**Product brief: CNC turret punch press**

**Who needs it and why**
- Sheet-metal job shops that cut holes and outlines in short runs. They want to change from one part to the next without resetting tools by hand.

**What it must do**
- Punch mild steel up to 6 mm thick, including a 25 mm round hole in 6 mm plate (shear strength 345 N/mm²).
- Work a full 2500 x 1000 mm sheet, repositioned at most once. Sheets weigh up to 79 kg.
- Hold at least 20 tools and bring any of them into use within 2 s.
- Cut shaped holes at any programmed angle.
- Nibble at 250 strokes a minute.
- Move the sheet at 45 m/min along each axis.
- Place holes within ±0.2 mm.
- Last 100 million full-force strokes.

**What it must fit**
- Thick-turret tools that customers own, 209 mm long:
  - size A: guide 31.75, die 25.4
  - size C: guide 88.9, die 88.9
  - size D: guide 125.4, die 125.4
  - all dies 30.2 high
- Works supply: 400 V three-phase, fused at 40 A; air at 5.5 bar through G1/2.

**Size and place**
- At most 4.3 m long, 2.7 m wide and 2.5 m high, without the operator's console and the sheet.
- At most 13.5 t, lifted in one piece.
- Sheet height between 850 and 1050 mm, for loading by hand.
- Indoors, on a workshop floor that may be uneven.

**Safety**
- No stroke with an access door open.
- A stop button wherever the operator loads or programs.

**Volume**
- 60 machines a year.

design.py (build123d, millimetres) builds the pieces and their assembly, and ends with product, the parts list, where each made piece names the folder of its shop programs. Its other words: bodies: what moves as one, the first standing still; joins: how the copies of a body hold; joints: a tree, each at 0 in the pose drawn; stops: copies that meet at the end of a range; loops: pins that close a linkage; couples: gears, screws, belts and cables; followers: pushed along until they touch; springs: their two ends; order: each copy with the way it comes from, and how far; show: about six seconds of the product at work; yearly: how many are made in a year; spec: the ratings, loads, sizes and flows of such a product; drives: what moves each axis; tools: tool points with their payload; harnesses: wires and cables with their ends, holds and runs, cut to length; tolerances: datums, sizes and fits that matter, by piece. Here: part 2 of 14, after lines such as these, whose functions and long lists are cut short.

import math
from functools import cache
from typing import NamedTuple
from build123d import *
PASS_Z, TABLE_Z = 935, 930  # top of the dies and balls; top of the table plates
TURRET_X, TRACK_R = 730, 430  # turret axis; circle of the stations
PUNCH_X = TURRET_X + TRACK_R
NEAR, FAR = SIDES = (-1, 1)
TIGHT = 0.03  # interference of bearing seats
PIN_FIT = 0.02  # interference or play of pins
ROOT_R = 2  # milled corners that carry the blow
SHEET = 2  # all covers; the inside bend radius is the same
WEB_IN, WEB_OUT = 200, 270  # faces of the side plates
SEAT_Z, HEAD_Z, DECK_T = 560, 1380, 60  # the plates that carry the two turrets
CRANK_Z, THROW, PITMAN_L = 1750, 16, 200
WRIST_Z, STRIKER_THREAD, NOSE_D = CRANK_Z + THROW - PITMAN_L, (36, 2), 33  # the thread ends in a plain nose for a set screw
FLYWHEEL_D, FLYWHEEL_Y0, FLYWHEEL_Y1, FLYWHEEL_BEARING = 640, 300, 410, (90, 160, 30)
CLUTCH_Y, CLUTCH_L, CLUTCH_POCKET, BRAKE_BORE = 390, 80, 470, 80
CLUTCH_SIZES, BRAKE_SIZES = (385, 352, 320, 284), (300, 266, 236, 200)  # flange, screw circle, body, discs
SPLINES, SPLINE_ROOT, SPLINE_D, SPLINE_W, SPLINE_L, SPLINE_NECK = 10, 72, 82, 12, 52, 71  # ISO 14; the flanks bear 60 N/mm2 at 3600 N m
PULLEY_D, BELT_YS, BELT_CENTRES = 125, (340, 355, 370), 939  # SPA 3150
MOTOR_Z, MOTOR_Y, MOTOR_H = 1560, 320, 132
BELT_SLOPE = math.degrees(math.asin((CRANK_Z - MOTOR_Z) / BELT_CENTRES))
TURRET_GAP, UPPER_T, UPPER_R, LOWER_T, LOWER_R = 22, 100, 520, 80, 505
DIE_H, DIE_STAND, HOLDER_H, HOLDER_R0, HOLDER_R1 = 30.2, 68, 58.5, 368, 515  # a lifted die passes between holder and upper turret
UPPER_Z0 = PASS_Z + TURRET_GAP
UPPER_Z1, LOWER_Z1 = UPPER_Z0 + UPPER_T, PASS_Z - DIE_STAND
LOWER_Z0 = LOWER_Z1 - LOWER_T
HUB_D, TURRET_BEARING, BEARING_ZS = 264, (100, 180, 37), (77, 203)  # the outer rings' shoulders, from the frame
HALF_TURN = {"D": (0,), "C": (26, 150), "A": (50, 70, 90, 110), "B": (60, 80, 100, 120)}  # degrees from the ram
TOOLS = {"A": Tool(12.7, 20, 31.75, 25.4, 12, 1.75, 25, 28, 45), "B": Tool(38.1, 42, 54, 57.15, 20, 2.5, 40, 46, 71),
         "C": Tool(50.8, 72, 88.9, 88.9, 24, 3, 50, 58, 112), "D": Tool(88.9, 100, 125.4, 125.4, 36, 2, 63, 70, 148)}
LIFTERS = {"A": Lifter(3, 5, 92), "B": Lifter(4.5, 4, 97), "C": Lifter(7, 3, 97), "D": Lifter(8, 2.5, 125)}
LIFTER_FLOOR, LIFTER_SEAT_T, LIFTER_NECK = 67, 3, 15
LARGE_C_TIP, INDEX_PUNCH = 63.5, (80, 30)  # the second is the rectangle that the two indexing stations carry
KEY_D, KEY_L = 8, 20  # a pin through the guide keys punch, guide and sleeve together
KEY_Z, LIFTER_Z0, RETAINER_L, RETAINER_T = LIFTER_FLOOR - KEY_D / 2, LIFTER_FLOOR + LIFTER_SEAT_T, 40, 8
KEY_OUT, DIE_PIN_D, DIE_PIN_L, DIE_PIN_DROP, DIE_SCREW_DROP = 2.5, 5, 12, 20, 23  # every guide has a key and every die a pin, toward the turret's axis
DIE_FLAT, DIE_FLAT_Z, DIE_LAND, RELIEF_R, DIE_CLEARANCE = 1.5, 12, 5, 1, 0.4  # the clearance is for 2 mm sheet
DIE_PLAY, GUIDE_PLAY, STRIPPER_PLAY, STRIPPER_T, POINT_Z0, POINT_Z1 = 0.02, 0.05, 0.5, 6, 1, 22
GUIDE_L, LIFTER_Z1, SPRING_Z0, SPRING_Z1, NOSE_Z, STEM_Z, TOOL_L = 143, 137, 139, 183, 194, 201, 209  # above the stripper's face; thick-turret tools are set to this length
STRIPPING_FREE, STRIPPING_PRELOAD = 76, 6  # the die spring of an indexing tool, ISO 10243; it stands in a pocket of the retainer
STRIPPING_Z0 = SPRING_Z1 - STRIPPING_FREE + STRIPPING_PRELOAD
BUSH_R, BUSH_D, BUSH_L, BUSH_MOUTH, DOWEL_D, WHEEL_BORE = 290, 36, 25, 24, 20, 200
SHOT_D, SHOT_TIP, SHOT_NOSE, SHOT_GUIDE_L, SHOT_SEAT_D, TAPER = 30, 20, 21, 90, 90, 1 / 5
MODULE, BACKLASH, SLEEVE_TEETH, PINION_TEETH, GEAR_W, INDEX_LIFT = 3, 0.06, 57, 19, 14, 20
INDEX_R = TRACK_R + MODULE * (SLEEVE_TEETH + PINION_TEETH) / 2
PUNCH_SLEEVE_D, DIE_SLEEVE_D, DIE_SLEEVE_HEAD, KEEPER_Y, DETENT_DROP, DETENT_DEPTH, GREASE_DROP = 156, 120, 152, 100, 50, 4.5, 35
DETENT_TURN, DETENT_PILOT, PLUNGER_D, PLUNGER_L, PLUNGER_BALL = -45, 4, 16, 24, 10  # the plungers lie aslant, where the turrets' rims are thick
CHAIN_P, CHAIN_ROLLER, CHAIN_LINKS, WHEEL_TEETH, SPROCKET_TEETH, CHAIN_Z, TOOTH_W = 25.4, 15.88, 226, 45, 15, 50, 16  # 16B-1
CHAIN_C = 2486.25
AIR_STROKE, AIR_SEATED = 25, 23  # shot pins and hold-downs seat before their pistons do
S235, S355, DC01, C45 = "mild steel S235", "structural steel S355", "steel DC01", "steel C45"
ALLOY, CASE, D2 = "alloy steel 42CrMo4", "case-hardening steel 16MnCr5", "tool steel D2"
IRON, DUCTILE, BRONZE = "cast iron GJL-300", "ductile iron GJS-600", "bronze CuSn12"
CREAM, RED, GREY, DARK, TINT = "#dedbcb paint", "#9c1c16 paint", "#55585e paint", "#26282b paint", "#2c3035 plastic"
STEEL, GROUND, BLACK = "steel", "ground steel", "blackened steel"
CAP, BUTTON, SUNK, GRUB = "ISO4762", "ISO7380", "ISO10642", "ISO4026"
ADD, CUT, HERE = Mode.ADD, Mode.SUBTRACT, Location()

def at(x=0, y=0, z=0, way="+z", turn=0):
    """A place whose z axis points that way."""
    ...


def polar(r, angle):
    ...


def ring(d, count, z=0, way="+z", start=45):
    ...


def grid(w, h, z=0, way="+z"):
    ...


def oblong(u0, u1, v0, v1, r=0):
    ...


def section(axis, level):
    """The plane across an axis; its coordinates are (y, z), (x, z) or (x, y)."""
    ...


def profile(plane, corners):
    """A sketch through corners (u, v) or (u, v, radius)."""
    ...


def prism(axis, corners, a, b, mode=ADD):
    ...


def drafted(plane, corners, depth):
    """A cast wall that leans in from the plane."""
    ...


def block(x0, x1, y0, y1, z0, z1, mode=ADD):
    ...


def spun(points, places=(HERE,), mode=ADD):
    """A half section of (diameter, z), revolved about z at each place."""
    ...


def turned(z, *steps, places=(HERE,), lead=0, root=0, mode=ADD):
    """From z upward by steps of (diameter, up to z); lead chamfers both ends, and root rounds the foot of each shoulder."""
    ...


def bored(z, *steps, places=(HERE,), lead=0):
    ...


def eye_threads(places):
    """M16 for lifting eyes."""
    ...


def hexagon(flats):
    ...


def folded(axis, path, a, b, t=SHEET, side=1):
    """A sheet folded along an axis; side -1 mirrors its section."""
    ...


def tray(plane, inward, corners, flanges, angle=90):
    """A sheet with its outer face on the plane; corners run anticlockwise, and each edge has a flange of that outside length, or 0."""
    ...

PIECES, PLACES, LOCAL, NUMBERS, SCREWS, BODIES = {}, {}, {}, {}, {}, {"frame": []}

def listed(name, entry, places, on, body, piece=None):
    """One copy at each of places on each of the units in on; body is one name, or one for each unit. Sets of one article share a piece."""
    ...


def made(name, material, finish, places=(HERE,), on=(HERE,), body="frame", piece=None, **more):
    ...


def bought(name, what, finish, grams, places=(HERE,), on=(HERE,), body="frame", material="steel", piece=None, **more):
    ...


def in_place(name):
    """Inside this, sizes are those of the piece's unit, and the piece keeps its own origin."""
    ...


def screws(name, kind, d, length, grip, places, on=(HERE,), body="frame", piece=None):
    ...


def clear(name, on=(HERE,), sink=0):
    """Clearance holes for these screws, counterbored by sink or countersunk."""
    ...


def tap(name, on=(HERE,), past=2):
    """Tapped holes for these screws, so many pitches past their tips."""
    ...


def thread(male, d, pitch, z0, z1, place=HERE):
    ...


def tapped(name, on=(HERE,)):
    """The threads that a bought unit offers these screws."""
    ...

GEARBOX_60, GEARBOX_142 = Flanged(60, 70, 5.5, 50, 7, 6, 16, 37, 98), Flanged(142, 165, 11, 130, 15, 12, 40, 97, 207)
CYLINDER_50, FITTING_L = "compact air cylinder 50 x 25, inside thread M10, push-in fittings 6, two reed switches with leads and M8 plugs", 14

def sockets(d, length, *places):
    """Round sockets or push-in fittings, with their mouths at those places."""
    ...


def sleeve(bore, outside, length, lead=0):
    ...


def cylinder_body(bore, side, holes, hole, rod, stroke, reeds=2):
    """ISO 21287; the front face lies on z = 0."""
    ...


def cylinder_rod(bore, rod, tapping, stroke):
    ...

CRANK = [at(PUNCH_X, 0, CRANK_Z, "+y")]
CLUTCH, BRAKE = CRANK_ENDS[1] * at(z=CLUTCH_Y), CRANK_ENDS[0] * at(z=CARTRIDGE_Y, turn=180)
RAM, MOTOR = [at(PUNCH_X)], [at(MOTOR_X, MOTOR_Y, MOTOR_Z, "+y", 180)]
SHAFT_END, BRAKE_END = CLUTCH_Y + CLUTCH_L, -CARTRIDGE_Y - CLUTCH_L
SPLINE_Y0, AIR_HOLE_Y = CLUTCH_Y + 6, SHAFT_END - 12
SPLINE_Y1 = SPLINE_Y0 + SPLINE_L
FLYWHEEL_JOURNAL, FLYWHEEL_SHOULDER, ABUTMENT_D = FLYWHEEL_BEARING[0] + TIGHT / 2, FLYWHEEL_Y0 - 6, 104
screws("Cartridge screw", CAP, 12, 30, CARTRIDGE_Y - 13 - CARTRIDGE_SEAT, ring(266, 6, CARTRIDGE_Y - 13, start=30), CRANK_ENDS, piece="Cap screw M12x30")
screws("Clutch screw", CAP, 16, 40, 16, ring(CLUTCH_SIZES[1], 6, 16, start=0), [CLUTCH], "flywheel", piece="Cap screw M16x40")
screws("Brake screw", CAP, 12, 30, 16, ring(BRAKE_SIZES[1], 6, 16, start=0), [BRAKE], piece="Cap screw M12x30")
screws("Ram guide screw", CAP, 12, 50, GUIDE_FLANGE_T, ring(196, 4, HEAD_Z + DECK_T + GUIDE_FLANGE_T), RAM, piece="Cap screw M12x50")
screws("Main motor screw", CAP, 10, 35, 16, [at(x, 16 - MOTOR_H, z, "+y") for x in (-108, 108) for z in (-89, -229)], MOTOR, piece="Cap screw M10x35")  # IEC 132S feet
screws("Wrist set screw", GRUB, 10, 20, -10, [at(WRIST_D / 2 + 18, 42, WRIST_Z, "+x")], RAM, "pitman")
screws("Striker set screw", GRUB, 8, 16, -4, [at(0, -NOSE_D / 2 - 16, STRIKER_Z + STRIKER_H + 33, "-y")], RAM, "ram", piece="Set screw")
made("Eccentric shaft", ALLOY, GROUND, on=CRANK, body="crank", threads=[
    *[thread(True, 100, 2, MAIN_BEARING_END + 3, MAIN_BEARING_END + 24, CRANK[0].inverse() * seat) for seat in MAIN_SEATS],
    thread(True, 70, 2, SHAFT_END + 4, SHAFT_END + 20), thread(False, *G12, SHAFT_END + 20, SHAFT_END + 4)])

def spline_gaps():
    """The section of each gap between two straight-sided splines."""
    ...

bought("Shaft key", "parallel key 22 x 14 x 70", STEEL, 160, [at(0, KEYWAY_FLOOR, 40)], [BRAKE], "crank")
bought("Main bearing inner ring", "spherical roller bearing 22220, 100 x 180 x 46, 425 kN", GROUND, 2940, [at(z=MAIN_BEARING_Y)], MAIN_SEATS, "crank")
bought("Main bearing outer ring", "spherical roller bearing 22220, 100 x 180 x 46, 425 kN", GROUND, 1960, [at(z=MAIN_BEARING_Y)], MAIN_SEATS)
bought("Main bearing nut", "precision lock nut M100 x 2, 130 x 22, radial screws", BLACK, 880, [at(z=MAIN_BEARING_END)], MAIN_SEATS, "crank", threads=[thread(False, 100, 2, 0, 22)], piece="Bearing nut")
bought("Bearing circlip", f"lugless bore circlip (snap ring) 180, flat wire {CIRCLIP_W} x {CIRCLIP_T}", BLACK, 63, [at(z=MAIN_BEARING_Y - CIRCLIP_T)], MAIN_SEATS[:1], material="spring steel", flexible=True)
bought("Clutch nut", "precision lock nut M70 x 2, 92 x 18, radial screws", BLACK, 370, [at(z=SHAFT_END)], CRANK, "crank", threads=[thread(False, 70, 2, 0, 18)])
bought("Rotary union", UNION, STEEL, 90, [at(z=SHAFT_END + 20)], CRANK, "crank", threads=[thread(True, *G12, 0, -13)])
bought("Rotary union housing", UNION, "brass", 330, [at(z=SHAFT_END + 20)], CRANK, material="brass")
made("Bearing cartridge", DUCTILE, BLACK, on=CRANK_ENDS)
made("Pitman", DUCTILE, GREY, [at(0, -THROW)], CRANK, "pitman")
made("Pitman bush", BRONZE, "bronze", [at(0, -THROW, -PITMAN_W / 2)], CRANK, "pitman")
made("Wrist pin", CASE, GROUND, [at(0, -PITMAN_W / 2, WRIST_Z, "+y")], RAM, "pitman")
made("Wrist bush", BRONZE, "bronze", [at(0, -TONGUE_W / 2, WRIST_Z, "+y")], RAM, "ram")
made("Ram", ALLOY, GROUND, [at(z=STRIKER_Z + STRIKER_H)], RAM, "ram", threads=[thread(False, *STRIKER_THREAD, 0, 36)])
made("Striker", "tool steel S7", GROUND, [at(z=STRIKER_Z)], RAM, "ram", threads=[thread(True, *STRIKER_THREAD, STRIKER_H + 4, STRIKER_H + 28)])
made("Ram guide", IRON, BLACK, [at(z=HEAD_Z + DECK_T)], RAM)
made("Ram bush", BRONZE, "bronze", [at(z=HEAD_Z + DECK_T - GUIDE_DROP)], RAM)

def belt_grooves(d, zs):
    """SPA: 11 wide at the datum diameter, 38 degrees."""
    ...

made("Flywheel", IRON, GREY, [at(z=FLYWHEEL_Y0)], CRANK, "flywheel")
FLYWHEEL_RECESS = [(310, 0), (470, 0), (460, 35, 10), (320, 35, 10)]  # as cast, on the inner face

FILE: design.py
FLYWHEEL_SEATS = [at(z=FLYWHEEL_Y0), at(z=CLUTCH_Y - FLYWHEEL_BEARING[2])]
BALL_BEARING = "deep groove ball bearing 6218-2RS C3, 90 x 160 x 30, 96 kN"  # the fits take 0.02 of its 0.03 to 0.058 of play
bought("Flywheel bearing inner ring", BALL_BEARING, GROUND, 800, FLYWHEEL_SEATS, CRANK, "crank")
bought("Flywheel bearing outer ring", BALL_BEARING, GROUND, 1400, FLYWHEEL_SEATS, CRANK, "flywheel")
made("Abutment ring", C45, STEEL, [at(z=FLYWHEEL_SHOULDER)], CRANK, "crank")
made("Flywheel spacer", C45, STEEL, [at(z=FLYWHEEL_Y0 + FLYWHEEL_BEARING[2])], CRANK, "crank")


def make_flywheel():
    w, hub, (_, seat, b) = FLYWHEEL_Y1 - FLYWHEEL_Y0, CLUTCH_Y - FLYWHEEL_Y0, FLYWHEEL_BEARING
    with BuildPart() as p:
        turned(0, (FLYWHEEL_D + 5.6, w), lead=2)
        spun(FLYWHEEL_RECESS, mode=CUT)
        eye_threads([at(turn=turn) * at(FLYWHEEL_D / 2 + 2.8, 0, w - 17, "+x") for turn in (0, 180)])
        bored(0, (seat - TIGHT / 2, b), (seat - 12, hub - b), (seat - TIGHT / 2, hub), lead=1)
        spun([(0, hub), (CLUTCH_POCKET - 10, hub, 5), (CLUTCH_POCKET, w), (0, w)], mode=CUT)
        belt_grooves(FLYWHEEL_D, [y - FLYWHEEL_Y0 for y in BELT_YS])
        tap("Clutch screw", [at(z=hub)])
    return p.part


def make_flywheel_bearing_inner_ring():
    with BuildPart() as p:
        turned(0, (112.4, 30))
        bored(0, (90, 30), lead=2)
    return p.part


def make_flywheel_bearing_outer_ring():
    return sleeve(113, 160, 30)


def make_flywheel_spacer():
    return sleeve(FLYWHEEL_BEARING[0] + 0.2, ABUTMENT_D, CLUTCH_Y - FLYWHEEL_Y0 - 2 * FLYWHEEL_BEARING[2], 0.5)


def make_abutment_ring():
    return sleeve(FLYWHEEL_BEARING[0] + 0.1, ABUTMENT_D, FLYWHEEL_Y0 - FLYWHEEL_SHOULDER, 0.8)


# 196 kN on 6 mm plate ask 3600 N m with the friction of the bushes; the clutch has 1.55 times that.
CLUTCH_NAME, BRAKE_NAME = "pneumatic multi-disc clutch 5600 N m at 5.5 bar, splined hub 10 x 72 x 82", "spring-applied, air-released multi-disc brake 800 N m"
bought("Clutch drum", CLUTCH_NAME, BLACK, 22000, on=[CLUTCH], body="flywheel")
bought("Clutch hub", CLUTCH_NAME, STEEL, 21000, on=[CLUTCH], body="crank")
ENCODER, BRAKE_PORT = "absolute hollow-shaft encoder 58, bore 15, with clamp ring and tether, 24 V", at(-90, 0, CLUTCH_L + 20)
ENCODER_SOCKET, MOTOR_GLAND = at(0, 39, 35, "+y"), at(25, 145, -194, "-z")
screws("Tether screw", BUTTON, 5, 10, 1, [at(82, 0, CLUTCH_L + 1)], [BRAKE], piece="Guard screw")
bought("Crank encoder case", ENCODER, "aluminium", 250, [at(z=CLUTCH_L)], [BRAKE], material="aluminium")  # times the top stop and the nibbling feed
bought("Crank encoder hub", ENCODER, "stainless steel", 60, [at(z=CLUTCH_L)], [BRAKE], "crank")
bought("Brake housing", BRAKE_NAME, BLACK, 12000, on=[BRAKE], threads=tapped("Tether screw"))
bought("Brake hub", BRAKE_NAME, STEEL, 7000, on=[BRAKE], body="crank")


def disc_drum(sizes, screw_name):
    flange, _, body, discs = sizes
    turned(0, (flange, 16), (body, CLUTCH_L))
    bored(0, (150, 10), (discs + 0.1, CLUTCH_L - 10), (112, CLUTCH_L))
    clear(screw_name)


def disc_hub(sizes):
    turned(0, (108, 10.1), (sizes[3], CLUTCH_L - 10.1), (108, CLUTCH_L))


def make_clutch_drum():
    with BuildPart() as p:
        disc_drum(CLUTCH_SIZES, "Clutch screw")
    return p.part


def make_clutch_hub():
    with BuildPart() as p:
        disc_hub(CLUTCH_SIZES)
        bored(0, (SPLINE_D, SPLINE_Y1 + 3 - CLUTCH_Y), (SPLINE_NECK + 0.05, CLUTCH_L), lead=2)
        for gap in spline_gaps():
            prism("z", gap, SPLINE_Y0 - CLUTCH_Y, SPLINE_Y1 - CLUTCH_Y)
    return p.part


def make_brake_housing():
    with BuildPart() as p:
        disc_drum(BRAKE_SIZES, "Brake screw")
        sockets(24, 20, BRAKE_PORT)
        tap("Tether screw")
    return p.part


def make_crank_encoder_case():
    with BuildPart() as p:
        turned(12, (58, 52), lead=1)
        sockets(12, 11, ENCODER_SOCKET)
        bored(12, (22.1, 40.1))
        folded("y", [(20, 11), (45, 11), (60, 0), (92, 0)], -10, 10, t=1)  # tether
        with in_place("Crank encoder case"):
            clear("Tether screw")
    return p.part


def make_crank_encoder_hub():
    with BuildPart() as p:
        turned(4, (30, 11), (22, 40))
        bored(4, (15, 35))
    return p.part


def make_brake_hub():
    with BuildPart() as p:
        disc_hub(BRAKE_SIZES)
        bored(0, (BRAKE_BORE, CLUTCH_L), lead=2)
        block(-11, 11, 0, BRAKE_BORE / 2 + 5.4, 0, CLUTCH_L, CUT)
    return p.part


MAIN_MOTOR = "three-phase induction motor, frame 132S on feet, 5.5 kW, 1450 rpm, 400 V"
bought("Main motor case", MAIN_MOTOR, "grey paint", 38800, on=MOTOR, material="cast iron")
bought("Main motor shaft", MAIN_MOTOR, STEEL, 3200, on=MOTOR, body="main rotor")
T_NUT = "T-slot nut DIN 508, slot 12, M10"
bought("Motor T-nut", T_NUT, BLACK, 25, [place * at(z=-28, turn=90) for place in SCREWS["Main motor screw"].places], MOTOR, threads=[thread(False, 10, 1.5, 7, -7)], piece="T-nut")
bought("Motor pulley", "V-pulley SPA 125 x 3 with taper clamp bush 2012, bore 38", BLACK, 3300, [at(z=BELT_YS[0] - 10 - MOTOR_Y)], MOTOR, "main rotor", "cast iron")
bought("V-belt", "V-belt SPA 3150", "black rubber", 380, [at(z=y, turn=BELT_SLOPE) for y in BELT_YS], CRANK, material="rubber", flexible=True)


def make_main_motor_case():
    with BuildPart() as p:
        turned(-385, (250, -290), (216, -25), (180, 0), lead=8)
        with PolarLocations(0, 20, 9):  # fins
            block(100, 126, -2.5, 2.5, -285, -30)
        for side in SIDES:  # feet
            block(side * 96, side * 130, 16 - MOTOR_H, 130, -104, -74, CUT)
            block(side * 96, side * 130, 16 - MOTOR_H, 130, -244, -214, CUT)
            prism("z", [(side * x, y) for x, y in ((60, -MOTOR_H), (128, -MOTOR_H), (128, 16 - MOTOR_H), (85, 16 - MOTOR_H), (85, -60), (60, -60))], -250, -68)
        block(-60, 60, 90, 188, -170, -50)  # terminal box
        sockets(27, 24, MOTOR_GLAND)  # gland M25
        clear("Main motor screw")
        bored(-280.1, (38.1, 0))
    return p.part


def make_main_motor_shaft():
    with BuildPart() as p:
        turned(-280, (38, 80), lead=1)
        block(-5, 5, 0, 22, 5, 75)  # key
    return p.part


def make_motor_pulley():
    with BuildPart() as p:
        turned(0, (PULLEY_D + 5.6, 50))
        belt_grooves(PULLEY_D, [y - BELT_YS[0] + 10 for y in BELT_YS])
        bored(0, (38, 50))
        block(-5, 5, 0, 22.3, 0, 50, CUT)
    return p.part


def loop(r0, r1, centres, corners):
    """A section (outward, z) swept round two wheels on the x axis."""
    lean = math.degrees(math.asin((r0 - r1) / centres))
    (x0, y0), (x1, y1) = polar(r0, 90 - lean), polar(r1, 90 - lean)
    with BuildLine(mode=Mode.PRIVATE) as path:
        Line((x0, y0), (centres + x1, y1))
        ThreePointArc((centres + x1, y1), (centres + r1, 0), (centres + x1, -y1))
        Line((centres + x1, -y1), (x0, -y0))
        ThreePointArc((x0, -y0), (-r0, 0), (x0, y0))
    sweep(profile(Plane((x0, y0, 0), x_dir=(x0, y0, 0), z_dir=(y0, -x0, 0)), corners), path.wire())


def make_v_belt():
    slope = math.tan(math.radians(19))
    with BuildPart() as p:
        loop(FLYWHEEL_D / 2, PULLEY_D / 2, BELT_CENTRES, [(h, side * (5.5 + h * slope)) for h, side in ((2.8, -1), (2.8, 1), (-7.2, 1), (-7.2, -1))])
    return p.part


# ---- Guard over flywheel, clutch, belts and pulley. Belts and clutch are changed through two lids, which pass between the posts of the doors.
GUARD_X0, GUARD_X1, GUARD_Y, GUARD_Z0, GUARD_LIP = 820, 2300, 445, 1390, 30
GUARD_OUTLINE = [(GUARD_X0, GUARD_Z0), (GUARD_X1, GUARD_Z0), (GUARD_X1, 1810), (1320, 2090), (GUARD_X0, 2090)]
screws("Belt guard screw", BUTTON, 8, 16, SHEET, [at(x, WEB_OUT + SHEET, z, "+y") for x, top in ((GUARD_X0 - 17, 1990), (GUARD_X1 + 17, 1750)) for z in (GUARD_Z0 + 60, top)], piece="Cover screw")
made("Belt guard", DC01, "yellow paint", [at(GUARD_X0, GUARD_Y, GUARD_Z0)])
FLYWHEEL_LID, FLYWHEEL_LID_Y, PULLEY_LID, LID_LIP = (850, 1400, 1492, 2004), SHAFT_END + 32, (1985, 2285, 1440, 1720), 24
screws("Flywheel lid screw", BUTTON, 5, 10, SHEET, [at(x, GUARD_Y + SHEET, z, "+y") for x in (FLYWHEEL_LID[0] + 50, FLYWHEEL_LID[1] - 50)
                                                    for z in (FLYWHEEL_LID[2] - 14, FLYWHEEL_LID[3] + 14)], piece="Guard screw")
screws("Pulley lid screw", BUTTON, 5, 10, SHEET, [at(x, GUARD_Y + SHEET, sum(PULLEY_LID[2:]) / 2, "+y") for x in (PULLEY_LID[0] + 10, PULLEY_LID[1] - 10)], piece="Guard screw")
made("Flywheel lid", DC01, "yellow paint", [at(PUNCH_X, FLYWHEEL_LID_Y, CRANK_Z)])
made("Pulley lid", DC01, "yellow paint", [at(PULLEY_LID[0], GUARD_Y, PULLEY_LID[2])])


def make_belt_guard():
    deep, (*_, low, _, high) = GUARD_Y - WEB_OUT - 2 * SHEET, GUARD_OUTLINE
    with BuildPart() as p, in_place("Belt guard"):
        tray(section("y", GUARD_Y), FAR, GUARD_OUTLINE, [deep] * 5)
        folded("z", [(GUARD_X0, WEB_OUT + 10), (GUARD_X0, WEB_OUT + SHEET), (GUARD_X0 - GUARD_LIP, WEB_OUT + SHEET)], GUARD_Z0 + 20, high[1] - 50)
        folded("z", [(GUARD_X1 + GUARD_LIP, WEB_OUT + SHEET), (GUARD_X1, WEB_OUT + SHEET), (GUARD_X1, WEB_OUT + 10)], GUARD_Z0 + 20, low[1] - 20)
        for (x0, x1, z0, z1), rim in ((FLYWHEEL_LID, 4), (PULLEY_LID, LID_LIP)):
            prism("y", oblong(x0 + rim, x1 - rim, z0 + rim, z1 - rim, 10), GUARD_Y - SHEET, GUARD_Y, CUT)
        tap("Flywheel lid screw")
        tap("Pulley lid screw")
        prism("z", oblong(HOLD_X - 34, HOLD_X + 34, WEB_IN, WEB_OUT + 29, 3), GUARD_Z0, GUARD_Z0 + SHEET, CUT)  # the hold-down's bracket passes here
        clear("Belt guard screw")
    return p.part


def make_flywheel_lid():
    (x0, x1, z0, z1), deep, seat = FLYWHEEL_LID, FLYWHEEL_LID_Y - GUARD_Y, GUARD_Y + SHEET
    with BuildPart() as p, in_place("Flywheel lid"):
        tray(section("y", FLYWHEEL_LID_Y), FAR, oblong(*FLYWHEEL_LID), [deep - 2 * SHEET, deep - 1] * 2)
        for path in ([(seat, z0 - LID_LIP), (seat, z0), (seat + 10, z0)], [(seat + 10, z1), (seat, z1), (seat, z1 + LID_LIP)]):
            folded("x", path, x0 + 20, x1 - 20)
        bored(GUARD_Y, (44, FLYWHEEL_LID_Y), places=CRANK)  # the union's housing stands out
        prism("y", oblong(PUNCH_X - 14, PUNCH_X + 14, CRANK_Z - 42, CRANK_Z, 5), GUARD_Y, FLYWHEEL_LID_Y, CUT)  # passes its fitting
        clear("Flywheel lid screw")
    return p.part


def make_pulley_lid():
    with BuildPart() as p, in_place("Pulley lid"):
        prism("y", oblong(*PULLEY_LID, 5), GUARD_Y, GUARD_Y + SHEET)
        clear("Pulley lid screw")
    return p.part


# ======== Turrets. Each has a unit origin on the frame plate that carries it, with z toward the sheet
BOTH = [at(TURRET_X, 0, SEAT_Z), at(TURRET_X, 0, HEAD_Z, "-z")]
TURRETS = ("lower turret", "upper turret")
ANGLES = {size: [*angles, *[a + 180 for a in angles]] for size, angles in HALF_TURN.items()}
STATIONS = {size: [at(TURRET_X, turn=a) * at(TRACK_R) for a in angles] for size, angles in ANGLES.items()}
BACKS = [at(TURRET_X, 0, LOWER_Z0), at(TURRET_X, 0, UPPER_Z1, "-z")]
FACES = [at(TURRET_X, 0, LOWER_Z1), at(TURRET_X, 0, UPPER_Z0, "-z")]
BUSHES = [[back * at(*polar(BUSH_R, hand * a)) for angles in ANGLES.values() for a in angles] for back, hand in zip(BACKS, (1, -1))]
KEEPERS = [[station * at(0, side * KEEPER_Y, z) for station in STATIONS["D"] for side in SIDES] for z in (LOWER_Z1, UPPER_Z1)]
DETENTS = [[station * at(turn=DETENT_TURN) * at(d / 2 + 0.5, 0, z - DETENT_DROP, "-x") for station in STATIONS["D"]] for d, z in ((DIE_SLEEVE_D, LOWER_Z1), (PUNCH_SLEEVE_D, UPPER_Z1))]
SLUG_HOLES, SLUG_STEP, HOLDER_FEET, HOLDER_FOOT_H, HOLDER_RECESS = {"A": 15, "B": 45, "C": 70}, 2, {"A": 33, "B": 33, "C": 58}, 36, 14
# One nipple feeds the room between a turret's bearings, and one the groove of each index sleeve.
NIPPLES = [[unit * at(0, HUB_D / 2 - 4, 170, "+y"), *[at(TURRET_X, turn=a + 5) * at(rim - 4, 0, top - GREASE_DROP, "+x") for a in ANGLES["D"]]]
           for unit, rim, top in zip(BOTH, (LOWER_R, UPPER_R), (LOWER_Z1, UPPER_Z1))]
GREASE_HOLE, NIPPLE_SPOT, KEYWAY_DEPTH = 4, 11, KEY_OUT + 0.5
TURRET_EYES, PANEL_D, PANEL_T, TUFT_PITCH = ring(460, 3, start=15), 724, 40, 50
WHEEL_R, SPROCKET_R = [CHAIN_P / 2 / math.sin(math.pi / n) for n in (WHEEL_TEETH, SPROCKET_TEETH)]
CHAIN_LEAN = math.degrees(math.asin((WHEEL_R - SPROCKET_R) / CHAIN_C))
CHAIN_RUN = CHAIN_C * math.cos(math.radians(CHAIN_LEAN)) / CHAIN_P  # in pitches


def by_turret(count):
    return [body for body in TURRETS for _ in range(count)]


screws("Spindle screw", CAP, 20, 80, DECK_T, ring(156, 4, -DECK_T, "-z"), BOTH)
screws("Chain wheel screw", CAP, 12, 35, TOOTH_W, ring(232, 4, CHAIN_Z - TOOTH_W / 2, "-z", 0), BOTH, TURRETS, piece="Cap screw M12x35")
screws("Turret cap screw", SUNK, 6, 20, 5, ring(200, 3, start=0), FACES[1:], "upper turret", piece="Sunk screw M6x20")
screws("Brush panel screw", SUNK, 6, 55, PANEL_T + 5, [place * at(z=PANEL_T) for place in LOCAL["Turret cap screw"]], FACES[:1], "lower turret")  # they hold the lower cap too
screws("Keeper screw", CAP, 8, 35, 19, [at(z=19)], KEEPERS[0] + KEEPERS[1], by_turret(4), piece="Cap screw M8x35")

for size, stagger in (("A", 18), ("B", 18), ("C", 34)):
    screws(f"Holder {size} screw", CAP, 8, 55, 40, [at(side * 48, side * stagger, LOWER_Z1 + 40) for side in SIDES], STATIONS[size], "lower turret", piece="Cap screw M8x55")
    screws(f"Die {size} set screw", GRUB, 8, 16, 0, [at(TOOLS[size].die / 2 + 16, 0, PASS_Z - DIE_SCREW_DROP, "+x")], STATIONS[size], "lower turret", piece="Set screw")
screws("Die D set screw", GRUB, 8, 12, 0, [at(TOOLS["D"].die / 2 - DIE_FLAT + 12, 0, PASS_Z - DIE_SCREW_DROP, "+x")], STATIONS["D"], ("die sleeve", "lower turret"))

made("Lower turret", DUCTILE, STEEL, [at(TURRET_X, 0, LOWER_Z1)], body="lower turret")
made("Upper turret", DUCTILE, STEEL, [at(TURRET_X, 0, UPPER_Z0)], body="upper turret")


def turret_blank(k, radius, back, face):
    """Disc, hub, bearing seats, bush seats and tapped holes of the lower (0) or upper (1) turret."""
    unit, (_, seat, width) = [BOTH[k]], TURRET_BEARING
    end = BEARING_ZS[0] - width
    turned(end, (WHEEL_BORE - 0.05, CHAIN_Z + TOOTH_W / 2), (HUB_D, face), places=unit, lead=1.5)
    spun([(0, back - 20), (HUB_D, back - 20), (HUB_D, back, 10), (2 * radius - 3, back), (2 * radius, back + 1.5), (2 * radius, face - 1.5), (2 * radius - 3, face), (0, face)], unit)
    bored(end, (seat - TIGHT, BEARING_ZS[0]), (seat - 14, BEARING_ZS[1]), (seat - TIGHT, BEARING_ZS[1] + width), (seat + 1, face - 5), (220.2, face), places=unit, lead=1)
    bored(0, (BUSH_D, BUSH_L), places=BUSHES[k])
    tap("Chain wheel screw", unit)
    tap("Turret cap screw", [FACES[k]])
    tap("Keeper screw", KEEPERS[k])
    bored(-PLUNGER_L - 30, (PLUNGER_D + 4, -PLUNGER_L), (PLUNGER_D, 3), places=DETENTS[k])
    bored(-50, (GREASE_HOLE, -8), (6, 0), (NIPPLE_SPOT, 5), places=NIPPLES[k])
    eye_threads([at(TURRET_X, 0, (LOWER_Z1, UPPER_Z1)[k]) * place for place in TURRET_EYES])


def make_lower_turret():
    with BuildPart() as p, in_place("Lower turret"):
        turret_blank(0, LOWER_R, LOWER_Z0 - SEAT_Z, LOWER_Z1 - SEAT_Z)
        for size, slug in SLUG_HOLES.items():
            bored(LOWER_Z0, (slug + SLUG_STEP, LOWER_Z1), places=STATIONS[size])
            tap(f"Holder {size} screw", STATIONS[size])
        bored(LOWER_Z0, (DIE_SLEEVE_D, LOWER_Z1), places=STATIONS["D"])
    return p.part


def guide_bore(tool, places):
    bored(UPPER_Z0, (tool.guide, UPPER_Z0 + LIFTER_FLOOR), (tool.collar, UPPER_Z1 + GEAR_W), places=places)


def station_keyway(size):
    return oblong(-TOOLS[size].guide / 2 - KEYWAY_DEPTH, 0, -KEY_HALF, KEY_HALF)


def make_upper_turret():
    with BuildPart() as p, in_place("Upper turret"):
        turret_blank(1, UPPER_R, HEAD_Z - UPPER_Z1, HEAD_Z - UPPER_Z0)
        for size in "ABC":
            guide_bore(TOOLS[size], STATIONS[size])
            with Locations(*STATIONS[size]):
                prism("z", station_keyway(size), UPPER_Z0, UPPER_Z1, CUT)
        bored(UPPER_Z0, (PUNCH_SLEEVE_D, UPPER_Z1), places=STATIONS["D"])
    return p.part


SPINDLE_NUT_Z = BEARING_ZS[1] + TURRET_BEARING[2]
TAPER_BEARING, TAPER_SEATS = "taper roller bearing 30220, 100 x 180 x 37", [at(z=BEARING_ZS[0], way="-z"), at(z=BEARING_ZS[1])]
made("Turret spindle", C45, STEEL, on=BOTH, threads=[thread(True, 100, 2, SPINDLE_NUT_Z + 3, SPINDLE_NUT_Z + 24)])
bought("Spindle dowel", f"pull dowel ISO 8735 {DOWEL_D} x 80, inside thread M12, with air flat", GROUND, 180, [at(z=-DECK_T)], BOTH)  # their holes in the frame are bored in line
bought("Turret bearing inner ring", TAPER_BEARING, GROUND, 2446, TAPER_SEATS, BOTH)
bought("Turret bearing outer ring", TAPER_BEARING, GROUND, 1204, TAPER_SEATS, BOTH, TURRETS)
bought("Spindle nut", "precision lock nut M100 x 2, 130 x 22, radial screws", BLACK, 880, [at(z=SPINDLE_NUT_Z)], BOTH, threads=[thread(False, 100, 2, 0, 22)], piece="Bearing nut")
made("Turret cap", S235, STEEL, on=FACES, body=TURRETS)
made("Index bush", CASE, GROUND, on=BUSHES[0] + BUSHES[1], body=by_turret(22))
bought("Brush panel", f"brush panel {PANEL_D} round, back {PANEL_T}, nylon bristles {DIE_STAND - PANEL_T} high, cut to outline", "black plastic", 15000, on=FACES[:1], body="lower turret", material="HDPE")
bought("Grease nipple", "funnel grease nipple M6, DIN 3405 A", "zinc steel", 2, on=NIPPLES[0] + NIPPLES[1], body=by_turret(3), threads=[thread(True, 6, 1, 0, -5.5)])


def make_turret_spindle():
    bore, seat = TURRET_BEARING[0], BEARING_ZS[0] - TURRET_BEARING[2]
    with BuildPart() as p:  # the flange ends 1 short of the hub, as a gap seal
        turned(0, (196, seat - 1), (120, seat), (bore + TIGHT, SPINDLE_NUT_Z - 2), (bore - 3, SPINDLE_NUT_Z + 3), (bore, SPINDLE_NUT_Z + 24), lead=1.5)
        fillet(p.edges().filter_by(GeomType.CIRCLE).sort_by_distance((0, 0, seat))[0], 2)
        bored(0, (DOWEL_D, 30))
        tap("Spindle screw")
    return p.part


def make_spindle_dowel():
    with BuildPart() as p:
        add(dowel(DOWEL_D + PIN_FIT, 80))  # m6
        bored(0, (12, 22))
    return p.part


def make_brush_panel():
    """It carries the sheet across the lower turret, inside the ring of dies."""
    openings = [(place, 45) for place in TURRET_EYES] + [(place, 190) for place in ring(2 * TRACK_R, 2, start=0)]
    bare = openings + [(place, 14) for place in LOCAL["Turret cap screw"]]
    tufts = [tuft for tuft in GridLocations(TUFT_PITCH, TUFT_PITCH, 15, 15).local_locations
             if tuft.position.length < PANEL_D / 2 - 6 and all((tuft.position - place.position).length > d / 2 + 6 for place, d in bare)]
    with BuildPart() as p:
        turned(0, (PANEL_D, PANEL_T))
        turned(PANEL_T, (7, DIE_STAND), places=tufts)
        for place, d in openings:
            bored(0, (d, PANEL_T), places=[place])
        clear("Brush panel screw")
    return p.part


def make_grease_nipple():
    with BuildPart() as p:
        turned(-5.5, (6, 0))
        prism("z", hexagon(7), 0, 3)
        spun([(0, -5.5), (2, -5.5), (2, 1.5), (5, 3), (0, 3)], mode=CUT)
    return p.part


TURRET_BEARING_BORE, TURRET_BEARING_OD, TURRET_BEARING_T = TURRET_BEARING
TURRET_BEARING_B = 34  # width of the inner ring
TURRET_BEARING_CW = 29  # width of the outer ring
TURRET_BEARING_RI = 3  # inner ring: corner radius at the back, smallest
TURRET_BEARING_RO = 2.5  # outer ring: corner radius at the back, smallest
TURRET_BEARING_ROLLER = 18.8  # roller diameter, middle
TURRET_BEARING_N = 20  # rollers
TURRET_BEARING_ANGLE = 15.996  # outer raceway from the axis
TURRET_BEARING_LEAN = 14.12  # roller axis from the shaft's axis
TURRET_BEARING_APEX = -259.299  # height where the cones meet
TURRET_BEARING_S = 286.948  # from there to the roller's middle


def make_turret_bearing_outer_ring():
    slope = math.tan(math.radians(TURRET_BEARING_ANGLE))
    with BuildPart() as ring:
        Cylinder(TURRET_BEARING_OD / 2, TURRET_BEARING_CW, align=(Align.CENTER, Align.CENTER, Align.MIN))
        fillet(ring.edges().filter_by(GeomType.CIRCLE).sort_by(Axis.Z)[0], TURRET_BEARING_RO)
        Cone(0.04 - TURRET_BEARING_APEX * slope, 0.04 + (TURRET_BEARING_CW - TURRET_BEARING_APEX) * slope, TURRET_BEARING_CW, align=(Align.CENTER, Align.CENTER, Align.MIN), mode=Mode.SUBTRACT)
    return ring.part


def make_turret_bearing_inner_ring():
    half = math.radians(TURRET_BEARING_ANGLE - TURRET_BEARING_LEAN)  # the roller's own taper
    slope = math.tan(math.radians(TURRET_BEARING_LEAN) - half)
    long = 0.68 * TURRET_BEARING_B
    low, high = TURRET_BEARING_T - 0.87 * TURRET_BEARING_B, TURRET_BEARING_T - 0.19 * TURRET_BEARING_B  # the raceway lies between two ribs
    r_low, r_high = (low - TURRET_BEARING_APEX) * slope + 0.05, (high - TURRET_BEARING_APEX) * slope + 0.05
    cage = (TURRET_BEARING_BORE + TURRET_BEARING_OD) / 4 + 0.2 * TURRET_BEARING_ROLLER
    flare = 0.41 * TURRET_BEARING_B * math.tan(math.radians(TURRET_BEARING_LEAN))
    with BuildPart() as ring:
        with Locations((0, 0, (low + high) / 2)):
            Cone(cage - flare, cage + flare, 0.82 * TURRET_BEARING_B)
            Cone(cage - flare - 0.12 * TURRET_BEARING_ROLLER, cage + flare - 0.12 * TURRET_BEARING_ROLLER, 0.82 * TURRET_BEARING_B, mode=Mode.SUBTRACT)
        with Locations(*[Rot(0, 0, 360 * k / TURRET_BEARING_N) * Pos(0, 0, TURRET_BEARING_APEX) * Rot(0, TURRET_BEARING_LEAN, 0) * Pos(0, 0, TURRET_BEARING_S) for k in range(TURRET_BEARING_N)]):
            Cone((TURRET_BEARING_S - long / 2) * math.tan(half), (TURRET_BEARING_S + long / 2) * math.tan(half), long)
        with BuildSketch(Plane.XZ):
            Polygon((TURRET_BEARING_BORE / 2, TURRET_BEARING_T - TURRET_BEARING_B), (r_low + 0.12 * TURRET_BEARING_ROLLER, TURRET_BEARING_T - TURRET_BEARING_B), (r_low + 0.12 * TURRET_BEARING_ROLLER, low), (r_low, low), (r_high, high),
                    (r_high + 0.35 * TURRET_BEARING_ROLLER, high), (r_high + 0.35 * TURRET_BEARING_ROLLER, TURRET_BEARING_T), (TURRET_BEARING_BORE / 2, TURRET_BEARING_T), align=None)
        revolve(axis=Axis.Z)
        fillet(ring.edges().filter_by(GeomType.CIRCLE).group_by(Axis.Z)[-1].sort_by(SortBy.RADIUS)[0], TURRET_BEARING_RI)
    return ring.part


def make_turret_cap():
    with BuildPart() as p:
        turned(-5, (220, 0))
        clear("Turret cap screw")
    return p.part


def make_index_bush():
    with BuildPart() as p:
        spun([(BUSH_MOUTH, 0), (BUSH_D + TIGHT, 0), (BUSH_D + TIGHT, BUSH_L - 1), (BUSH_D - 1, BUSH_L), (BUSH_MOUTH - TAPER * BUSH_L, BUSH_L)])
    return p.part


ANVIL_BORE, ANVIL_FOOT, ANVIL_OUTLINE, SHIM_T = 100, 40, oblong(-74.5, 74.5, -110, 110, 25), 4.5
ANVIL_H = LOWER_Z0 - SEAT_Z - SHIM_T - 0.1  # the turret turns clear of it, and bears on it under the blow
screws("Anvil screw", CAP, 16, 100, DECK_T + SHIM_T, grid(100, 170, SEAT_Z - DECK_T, "-z"), RAM, piece="Cap screw M16x100")
made("Anvil", DUCTILE, GREY, [at(z=SEAT_Z + SHIM_T)], RAM)
made("Anvil shim", C45, GROUND, [at(z=SEAT_Z)], RAM)  # ground to the gap measured under the fitted turret


def anvil_casting(stock=0):
    """Parted under its foot."""
    with BuildPart() as p:
        drafted(Plane.XY.offset(-stock), ANVIL_OUTLINE, ANVIL_FOOT + stock)
        drafted(Plane.XY.offset(ANVIL_FOOT), oblong(-69, 69, -90, 90, 60), ANVIL_H - ANVIL_FOOT + stock)
        fillet(p.faces().filter_by(Plane.XY).sort_by(Axis.Z)[1].inner_wires()[0].edges(), 4)
    return p.part


def make_anvil():
    with BuildPart() as p:
        add(anvil_casting())
        bored(0, (ANVIL_BORE, ANVIL_H))
        with in_place("Anvil"):
            tap("Anvil screw")
    return p.part


def make_anvil_shim():
    with BuildPart() as p:
        prism("z", ANVIL_OUTLINE, 0, SHIM_T)
        bored(0, (ANVIL_BORE + 5, SHIM_T))
        with in_place("Anvil shim"):
            clear("Anvil screw")
    return p.part


# ---- Tools. The round ones come from a tool maker. The first D station stands under the ram, and its parts move.
D_TOOL, LARGE_C = TOOLS["D"], TOOLS["C"]._replace(tip=LARGE_C_TIP)
KEY_R, KEY_HALF = D_TOOL.body / 2 - 3.5, (KEY_D + GUIDE_PLAY) / 2  # the key pin's inner end; half a keyway
PUNCH_KEYWAY, HEAD_FLAT, HEAD_FLAT_Z = oblong(-KEY_HALF, KEY_HALF, 10, KEY_Z + 15, KEY_D / 2), 2.5, 12
DIE_PIN_R, PIN_SLOT_Z = D_TOOL.die / 2 + KEY_OUT - DIE_PIN_L, DIE_STAND - DIE_PIN_DROP - 4  # the pin's inner end in die D; the floor of its slot, over the turret


def index_outline(extra, r=None):
    u, v = [(s + extra) / 2 for s in INDEX_PUNCH]
    return oblong(-u, u, -v, v, r or 0.5 + extra / 2)


def opening(tool, extra, z0, z1, mode, r=None):
    """The punch's outline, wider by extra."""
    if tool is D_TOOL:
        prism("z", index_outline(extra, r), z0, z1, mode)
    else:
        turned(z0, (tool.tip + extra, z1), mode=mode)


def round_tool(t):
    with BuildPart() as p:
        turned(0, (t.guide - 0.03, LIFTER_Z1), (t.collar, GUIDE_L), (t.guide, SPRING_Z0), (t.spring - 1, SPRING_Z1), (t.head, TOOL_L), lead=1)
        block(-t.guide / 2 - KEY_OUT, 0, -KEY_D / 2, KEY_D / 2, LIFTER_FLOOR - KEY_L, LIFTER_FLOOR)  # key
        spun(oblong(t.tip, t.tip + 0.5, 0, 6), mode=CUT)
        opening(t, 0.5, 0, 1, CUT)
    return p.part


def lifter_spring(size):
    outside = TOOLS[size].collar - 1
    return sleeve(outside - 2 * LIFTERS[size].wire, outside, LIFTER_Z1 - LIFTER_Z0)


def lifter_seat(size):
    """Its neck slides on the guide, and centres the spring."""
    outside = TOOLS[size].collar - 1
    with BuildPart() as p:
        turned(-LIFTER_SEAT_T, (outside, 0), (outside - 2 * LIFTERS[size].wire - 0.5, LIFTER_NECK))
        bored(-LIFTER_SEAT_T, (TOOLS[size].guide + 0.1, LIFTER_NECK), lead=0.3)
    return p.part


def seated_spring(size):
    with BuildPart() as p:
        add(lifter_seat(size))
        add(lifter_spring(size))
    return p.part


def lifter_order(size):
    """What is ordered, and its grams."""
    (wire, coils, free), outside = LIFTERS[size], TOOLS[size].collar - 1
    rate, volume = 81500 * wire ** 4 / (8 * (outside - wire) ** 3 * coils), (coils + 1.5) * (outside - wire) * (math.pi * wire / 2) ** 2
    return f"compression spring, wire {wire}, outside {outside}, free length {free}, {coils} active coils, ends ground, {rate:.1f} N/mm", round(0.00785 * volume)


def die(tool, relief):
    """The chamfer on top lets sheet and clamps ride over it."""
    with BuildPart() as p:
        spun([(0, -DIE_H), (tool.die - 1, -DIE_H), (tool.die, 0.5 - DIE_H), (tool.die, -2), (tool.die - 4, 0), (0, 0)])
        opening(tool, DIE_CLEARANCE, -DIE_LAND, 0, CUT)
        opening(tool, relief, -DIE_H, -DIE_LAND, CUT, r=5)  # for the slug
    return p.part


def round_die(tool):
    with BuildPart() as p:
        add(die(tool, 1.5))
        turned(tool.die / 2 - 1, (DIE_PIN_D, tool.die / 2 + KEY_OUT), places=[at(z=-DIE_PIN_DROP, way="-x")])
    return p.part


def pin_slot(tool):
    half = (DIE_PIN_D + GUIDE_PLAY) / 2
    return oblong(-tool.die / 2 - KEY_OUT - 2.5, 5 - tool.die / 2, -half, half, 2.2)


def die_holder(size):
    """A wedge with the die's seat, and a recess in front for its set screw. A mandrel in the upper turret sets it."""
    slope = math.tan(math.radians(8 if size == "C" else 4.9))
    x0, x1, top = HOLDER_R0 - TRACK_R, HOLDER_R1 - TRACK_R - (4 if size == "C" else 0), LOWER_Z1 + HOLDER_H
    with BuildPart() as p, in_place(f"Die holder {size}"):
        prism("z", [(x0, -HOLDER_R0 * slope), (x1, -HOLDER_R1 * slope), (x1, HOLDER_R1 * slope), (x0, HOLDER_R0 * slope)], LOWER_Z1, top)
        for side in SIDES:
            block(x0, x1, side * HOLDER_FEET[size], side * 90, LOWER_Z1, LOWER_Z1 + HOLDER_FOOT_H, CUT)
        bored(LOWER_Z1, (SLUG_HOLES[size], PASS_Z - DIE_H), (TOOLS[size].die + DIE_PLAY, top))
        prism("z", pin_slot(TOOLS[size]), LOWER_Z1 + PIN_SLOT_Z, top, CUT)
        prism("x", oblong(-13, 13, LOWER_Z1 + 16, top - 3, 6), x1 - HOLDER_RECESS, x1, CUT)
        bored(0, (8, TOOLS[size].die / 2 + 18), (10, x1), places=[at(z=PASS_Z - DIE_SCREW_DROP, way="+x")])
        clear(f"Holder {size} screw", sink=HOLDER_H)
    return p.part


for size in "ABC":  # the narrow seat of die A bears 305 N/mm2
    made(f"Die holder {size}", ALLOY if size == "A" else C45, "bright steel", [at(z=LOWER_Z1)], STATIONS[size], "lower turret")
# punch assembly, its lifter, die, station size, sizes, which of those stations
ROUND_TOOLS = [("Tool A", "Lifter spring A", "Die A", "A", TOOLS["A"], slice(None)), ("Tool B", "Lifter spring B", "Die B", "B", TOOLS["B"], slice(None)),
               ("Tool C", "Lifter spring C", "Die C", "C", TOOLS["C"], slice(0, None, 2)), ("Large tool C", "Large lifter spring C", "Large die C", "C", LARGE_C, slice(1, None, 2))]
for punch, lifter, mate, size, tool, which in ROUND_TOOLS:
    style, (spring, grams) = f"thick-turret {size}" if punch in ("Tool A", "Tool C") else f"{tool.tip} station", lifter_order(size)
    what = f"{style} punch assembly {TOOL_L} long, round {tool.tip}, keyed guide {tool.guide}, with lifter on a captive seat: {spring}"
    bought(punch, what, GROUND, round(tool.guide ** 2, -2), [at(z=UPPER_Z0)], STATIONS[size][which], "upper turret")
    bought(lifter, what, STEEL, grams, [at(z=UPPER_Z0 + LIFTER_Z0)], STATIONS[size][which], "upper turret", "spring steel")
    bought(mate, f"{style} die for {tool.tip}, {tool.die} x {DIE_H}, with pin, hardened", GROUND, round(0.165 * (tool.die ** 2 - tool.tip ** 2), -1), [at(z=PASS_Z)], STATIONS[size][which], "lower turret")
WITH_SLEEVE, WITH_GUIDE, WITH_PUNCH = [(body, "upper turret") for body in ("punch sleeve", "guide", "punch")]
spring, grams = lifter_order("D")
bought("Lifter spring D", spring, STEEL, grams, [at(z=UPPER_Z0 + LIFTER_Z0)], STATIONS["D"], WITH_SLEEVE, "spring steel")
made("Lifter seat", C45, BLACK, [at(z=UPPER_Z0 + LIFTER_Z0)], STATIONS["D"], WITH_SLEEVE)
made("Guide", ALLOY, GROUND, [at(z=UPPER_Z0)], STATIONS["D"], WITH_GUIDE)
listed("Guide key", {"bought": f"ISO2338 {KEY_D}x{KEY_L}"}, [at(-KEY_R, 0, UPPER_Z0 + KEY_Z, "-x")], STATIONS["D"], WITH_GUIDE)
made("Retainer", C45, BLACK, [at(z=UPPER_Z0 + GUIDE_L)], STATIONS["D"], WITH_GUIDE)
made("Punch", "high-speed steel M2", GROUND, [at(z=UPPER_Z0)], STATIONS["D"], WITH_PUNCH, threads=[thread(True, D_TOOL.stem, D_TOOL.pitch, SPRING_Z1 - 6, NOSE_Z)])
made("Punch head", ALLOY, BLACK, [at(z=UPPER_Z0 + SPRING_Z1)], STATIONS["D"], WITH_PUNCH, threads=[thread(False, D_TOOL.stem, D_TOOL.pitch, 0, NOSE_Z + 3 - SPRING_Z1)])
screws("Head set screw", GRUB, 6, 16, -3, [at(NOSE_D / 2 + 16, 0, UPPER_Z0 + (NOSE_Z + STEM_Z) / 2, "+x")], STATIONS["D"], WITH_PUNCH)
made("Die D", D2, GROUND, [at(z=PASS_Z)], STATIONS["D"], ("die sleeve", "lower turret"))
listed("Die pin", {"bought": f"ISO2338 {DIE_PIN_D}x{DIE_PIN_L}"}, [at(-DIE_PIN_R, 0, PASS_Z - DIE_PIN_DROP, "-x")], STATIONS["D"], ("die sleeve", "lower turret"))
bought("Stripping spring", f"die spring ISO 10243 extra heavy duty, hole {D_TOOL.spring}, free length {STRIPPING_FREE}, 952 N/mm", "yellow", 730, [at(z=UPPER_Z0 + STRIPPING_Z0)],
       STATIONS["D"], WITH_GUIDE, "spring steel")


def make_guide():
    with BuildPart() as p:
        turned(0, (D_TOOL.guide - GUIDE_PLAY, LIFTER_Z1 - 3), (D_TOOL.guide - 1, LIFTER_Z1), (D_TOOL.collar, GUIDE_L), lead=1)
        bored(STRIPPER_T, (D_TOOL.body - 2, 12), (D_TOOL.body + 1, 16), (D_TOOL.body, GUIDE_L))
        opening(D_TOOL, STRIPPER_PLAY, 0, STRIPPER_T, CUT)
        bored(KEY_R, (KEY_D, KEY_R + KEY_L), places=[at(z=KEY_Z, way="-x")])
    return p.part


def make_guide_key():
    return dowel(KEY_D + 0.015, KEY_L)  # m6


def make_retainer():
    with BuildPart() as p:
        turned(-RETAINER_L, (D_TOOL.body + 0.05, 0), (D_TOOL.guide, RETAINER_T), lead=0.5)
        bored(-RETAINER_L, (D_TOOL.stem + 0.2, STRIPPING_Z0 - GUIDE_L), (D_TOOL.spring + 1, RETAINER_T), lead=2)
    return p.part


def make_punch():
    with BuildPart() as p:
        turned(POINT_Z1, (D_TOOL.body - 0.04, GUIDE_L - RETAINER_L), (D_TOOL.stem, NOSE_Z), (NOSE_D, STEM_Z), lead=1.5, root=2)
        opening(D_TOOL, 0, POINT_Z0, POINT_Z1, ADD)
        fillet(p.faces().filter_by(Plane.XY).sort_by(Axis.Z)[1].inner_wires()[0].edges(), ROOT_R)
        prism("x", PUNCH_KEYWAY, -D_TOOL.body, 0.5 - KEY_R, CUT)
    return p.part

def make_punch_head():
    """A cap whose floor passes the blow to the stem's end; the thread only strips."""
    head = D_TOOL.head
    with BuildPart() as p:
        turned(0, (head, TOOL_L - SPRING_Z1), lead=1)
        spun([(0, 0), (D_TOOL.stem + 2, 0), (D_TOOL.stem, 1), (D_TOOL.stem, STEM_Z - SPRING_Z1), (0, STEM_Z - SPRING_Z1)], mode=CUT)
        for side in SIDES:  # spanner flats
            block(-head, head, side * (head / 2 - HEAD_FLAT), side * head, HEAD_FLAT_Z, TOOL_L, CUT)
        with in_place("Punch head"):
            tap("Head set screw")
    return p.part


def make_stripping_spring():
    return sleeve(D_TOOL.stem + 2, D_TOOL.spring - 1, SPRING_Z1 - STRIPPING_Z0)


def make_tool_a():
    return round_tool(TOOLS["A"])


def make_tool_b():
    return round_tool(TOOLS["B"])


def make_tool_c():
    return round_tool(TOOLS["C"])


def make_large_tool_c():
    return round_tool(LARGE_C)


def make_lifter_spring_a():
    return seated_spring("A")


def make_lifter_spring_b():
    return seated_spring("B")


def make_lifter_spring_c():
    return seated_spring("C")


def make_large_lifter_spring_c():
    return seated_spring("C")


def make_lifter_seat():
    return lifter_seat("D")


def make_lifter_spring_d():
    return lifter_spring("D")


def make_die_a():
    return round_die(TOOLS["A"])


def make_die_b():
    return round_die(TOOLS["B"])


def make_die_c():
    return round_die(TOOLS["C"])


def make_large_die_c():
    return round_die(LARGE_C)


def make_die_d():
    with BuildPart() as p:
        add(die(D_TOOL, 5))
        fillet(p.faces().filter_by(Plane.XY).sort_by(Axis.Z)[1].outer_wire().edges(), RELIEF_R)
        block(D_TOOL.die / 2 - DIE_FLAT, D_TOOL.die, -20, 20, -DIE_H, -DIE_FLAT_Z, CUT)  # for the set screw
        bored(0, (DIE_PIN_D, D_TOOL.die), places=[at(z=-DIE_PIN_DROP, way="-x")])
    return p.part


def make_die_pin():
    return dowel(DIE_PIN_D + 0.012, DIE_PIN_L)  # m6


def make_die_holder_a():
    return die_holder("A")


def make_die_holder_b():
    return die_holder("B")


def make_die_holder_c():
    return die_holder("C")


# ---- Shot pins; z = 0 is the far face of the frame plate
SHOTS = [unit * at(-BUSH_R, 0, -DECK_T) for unit in BOTH]
SHOT_BODIES, SHOT_REACH = ("lower shot pin", "upper shot pin"), (LOWER_Z0 - SEAT_Z + DECK_T, HEAD_Z + DECK_T - UPPER_Z1)
ROD_THREAD, STUD = [thread(False, 10, 1.5, 8, -8)], [thread(True, 10, 1.5, -3, -14)]
screws("Shot housing screw", CAP, 10, 40, 20, ring(116, 3, -20, "-z", 0), SHOTS, piece="Cap screw M10x40")
screws("Shot cylinder screw", CAP, 6, 75, 63, grid(46.5, 46.5, -83, "-z"), SHOTS, piece="Cylinder screw")
bought("Shot cylinder", CYLINDER_50, "aluminium", 593, on=[unit * at(z=-20, turn=180 * k) for k, unit in enumerate(SHOTS)], material="aluminium")
bought("Shot cylinder rod", CYLINDER_50, "stainless steel", 94, [at(z=AIR_SEATED - 20)], SHOTS, SHOT_BODIES, threads=ROD_THREAD)
for unit, word, body in zip(SHOTS, ("Lower", "Upper"), SHOT_BODIES):
    made(f"{word} shot housing", C45, BLACK, on=[unit])
    made(f"{word} shot pin", CASE, GROUND, [at(z=AIR_SEATED - 12)], [unit], body, threads=STUD)


def shot_housing(reach):
    with BuildPart() as p:
        turned(-20, (140, 0), (SHOT_SEAT_D - 0.03, DECK_T), (86, reach - 130), (70, reach - 5), lead=1)
        chamfer(p.edges().filter_by(GeomType.CIRCLE).filter_by_position(Axis.Z, DECK_T - 1, DECK_T + 1).sort_by(SortBy.RADIUS)[-1], 1)
        bored(-20, (SHOT_D + 2, reach - 5 - SHOT_GUIDE_L), (SHOT_D, reach - 5), lead=0.5)
        clear("Shot housing screw")
        tap("Shot cylinder screw")
    return p.part


def shot_pin(reach):
    face = reach - AIR_SEATED + 12
    with BuildPart() as p:
        turned(-14, (10, -3), (7.8, 0), (SHOT_D - 0.03, face - 1), lead=1)
        spun([(0, 0), (SHOT_TIP + TAPER * SHOT_NOSE, 0), (SHOT_TIP, SHOT_NOSE), (0, SHOT_NOSE)], [at(z=face - 1)])
    return p.part


def make_lower_shot_housing():
    return shot_housing(SHOT_REACH[0])


def make_upper_shot_housing():
    return shot_housing(SHOT_REACH[1])


def make_lower_shot_pin():
    return shot_pin(SHOT_REACH[0])


def make_upper_shot_pin():
    return shot_pin(SHOT_REACH[1])


def make_shot_cylinder():
    return cylinder_body(50, 65.5, 46.5, 6.8, 16, AIR_STROKE)


def make_shot_cylinder_rod():
    return cylinder_rod(50, 16, 10, AIR_STROKE)


# ---- Auto-index: geared sleeves in the turrets, and a pinion for each that an air slide brings into mesh under the ram
INDEXES, INDEX_FLANGE = [unit * at(INDEX_R) for unit in BOTH], 285
INDEX_BOXES = [unit * at(z=INDEX_FLANGE) for unit in INDEXES]
INDEX_SLIDES, INDEX_PINIONS, INDEX_ROTORS = [(f"lower index {word}", f"upper index {word}") for word in ("slide", "pinion", "rotor")]
INDEX_SERVO = "AC servo motor 0.4 kW, 3000 rpm, 400 V, absolute encoder, with planetary gearbox, flange 60, ratio 20, 55 N m"
PINION_KEYWAY = 5, GEARBOX_60.shaft / 2 + 2.3  # DIN 6885: width, floor
AIR_SLIDE = "guided air slide cylinder 25 x 20, push-in fittings 6, two reed switches with leads and M8 plugs"
SLIDE_PORTS, SLIDE_REEDS = [at(side * 8, 79, 132, "-z") for side in SIDES], [at(side * 23, 79, 136, "-z") for side in SIDES]
screws("Index post screw", CAP, 12, 80, DECK_T, [at(x, 114, -DECK_T, "-z") for x in (-16, 16)], INDEXES)
screws("Air slide screw", CAP, 6, 50, 40, [at(x, 134, z, "+y") for x, z in ((-22, 160), (22, 260))], INDEXES)
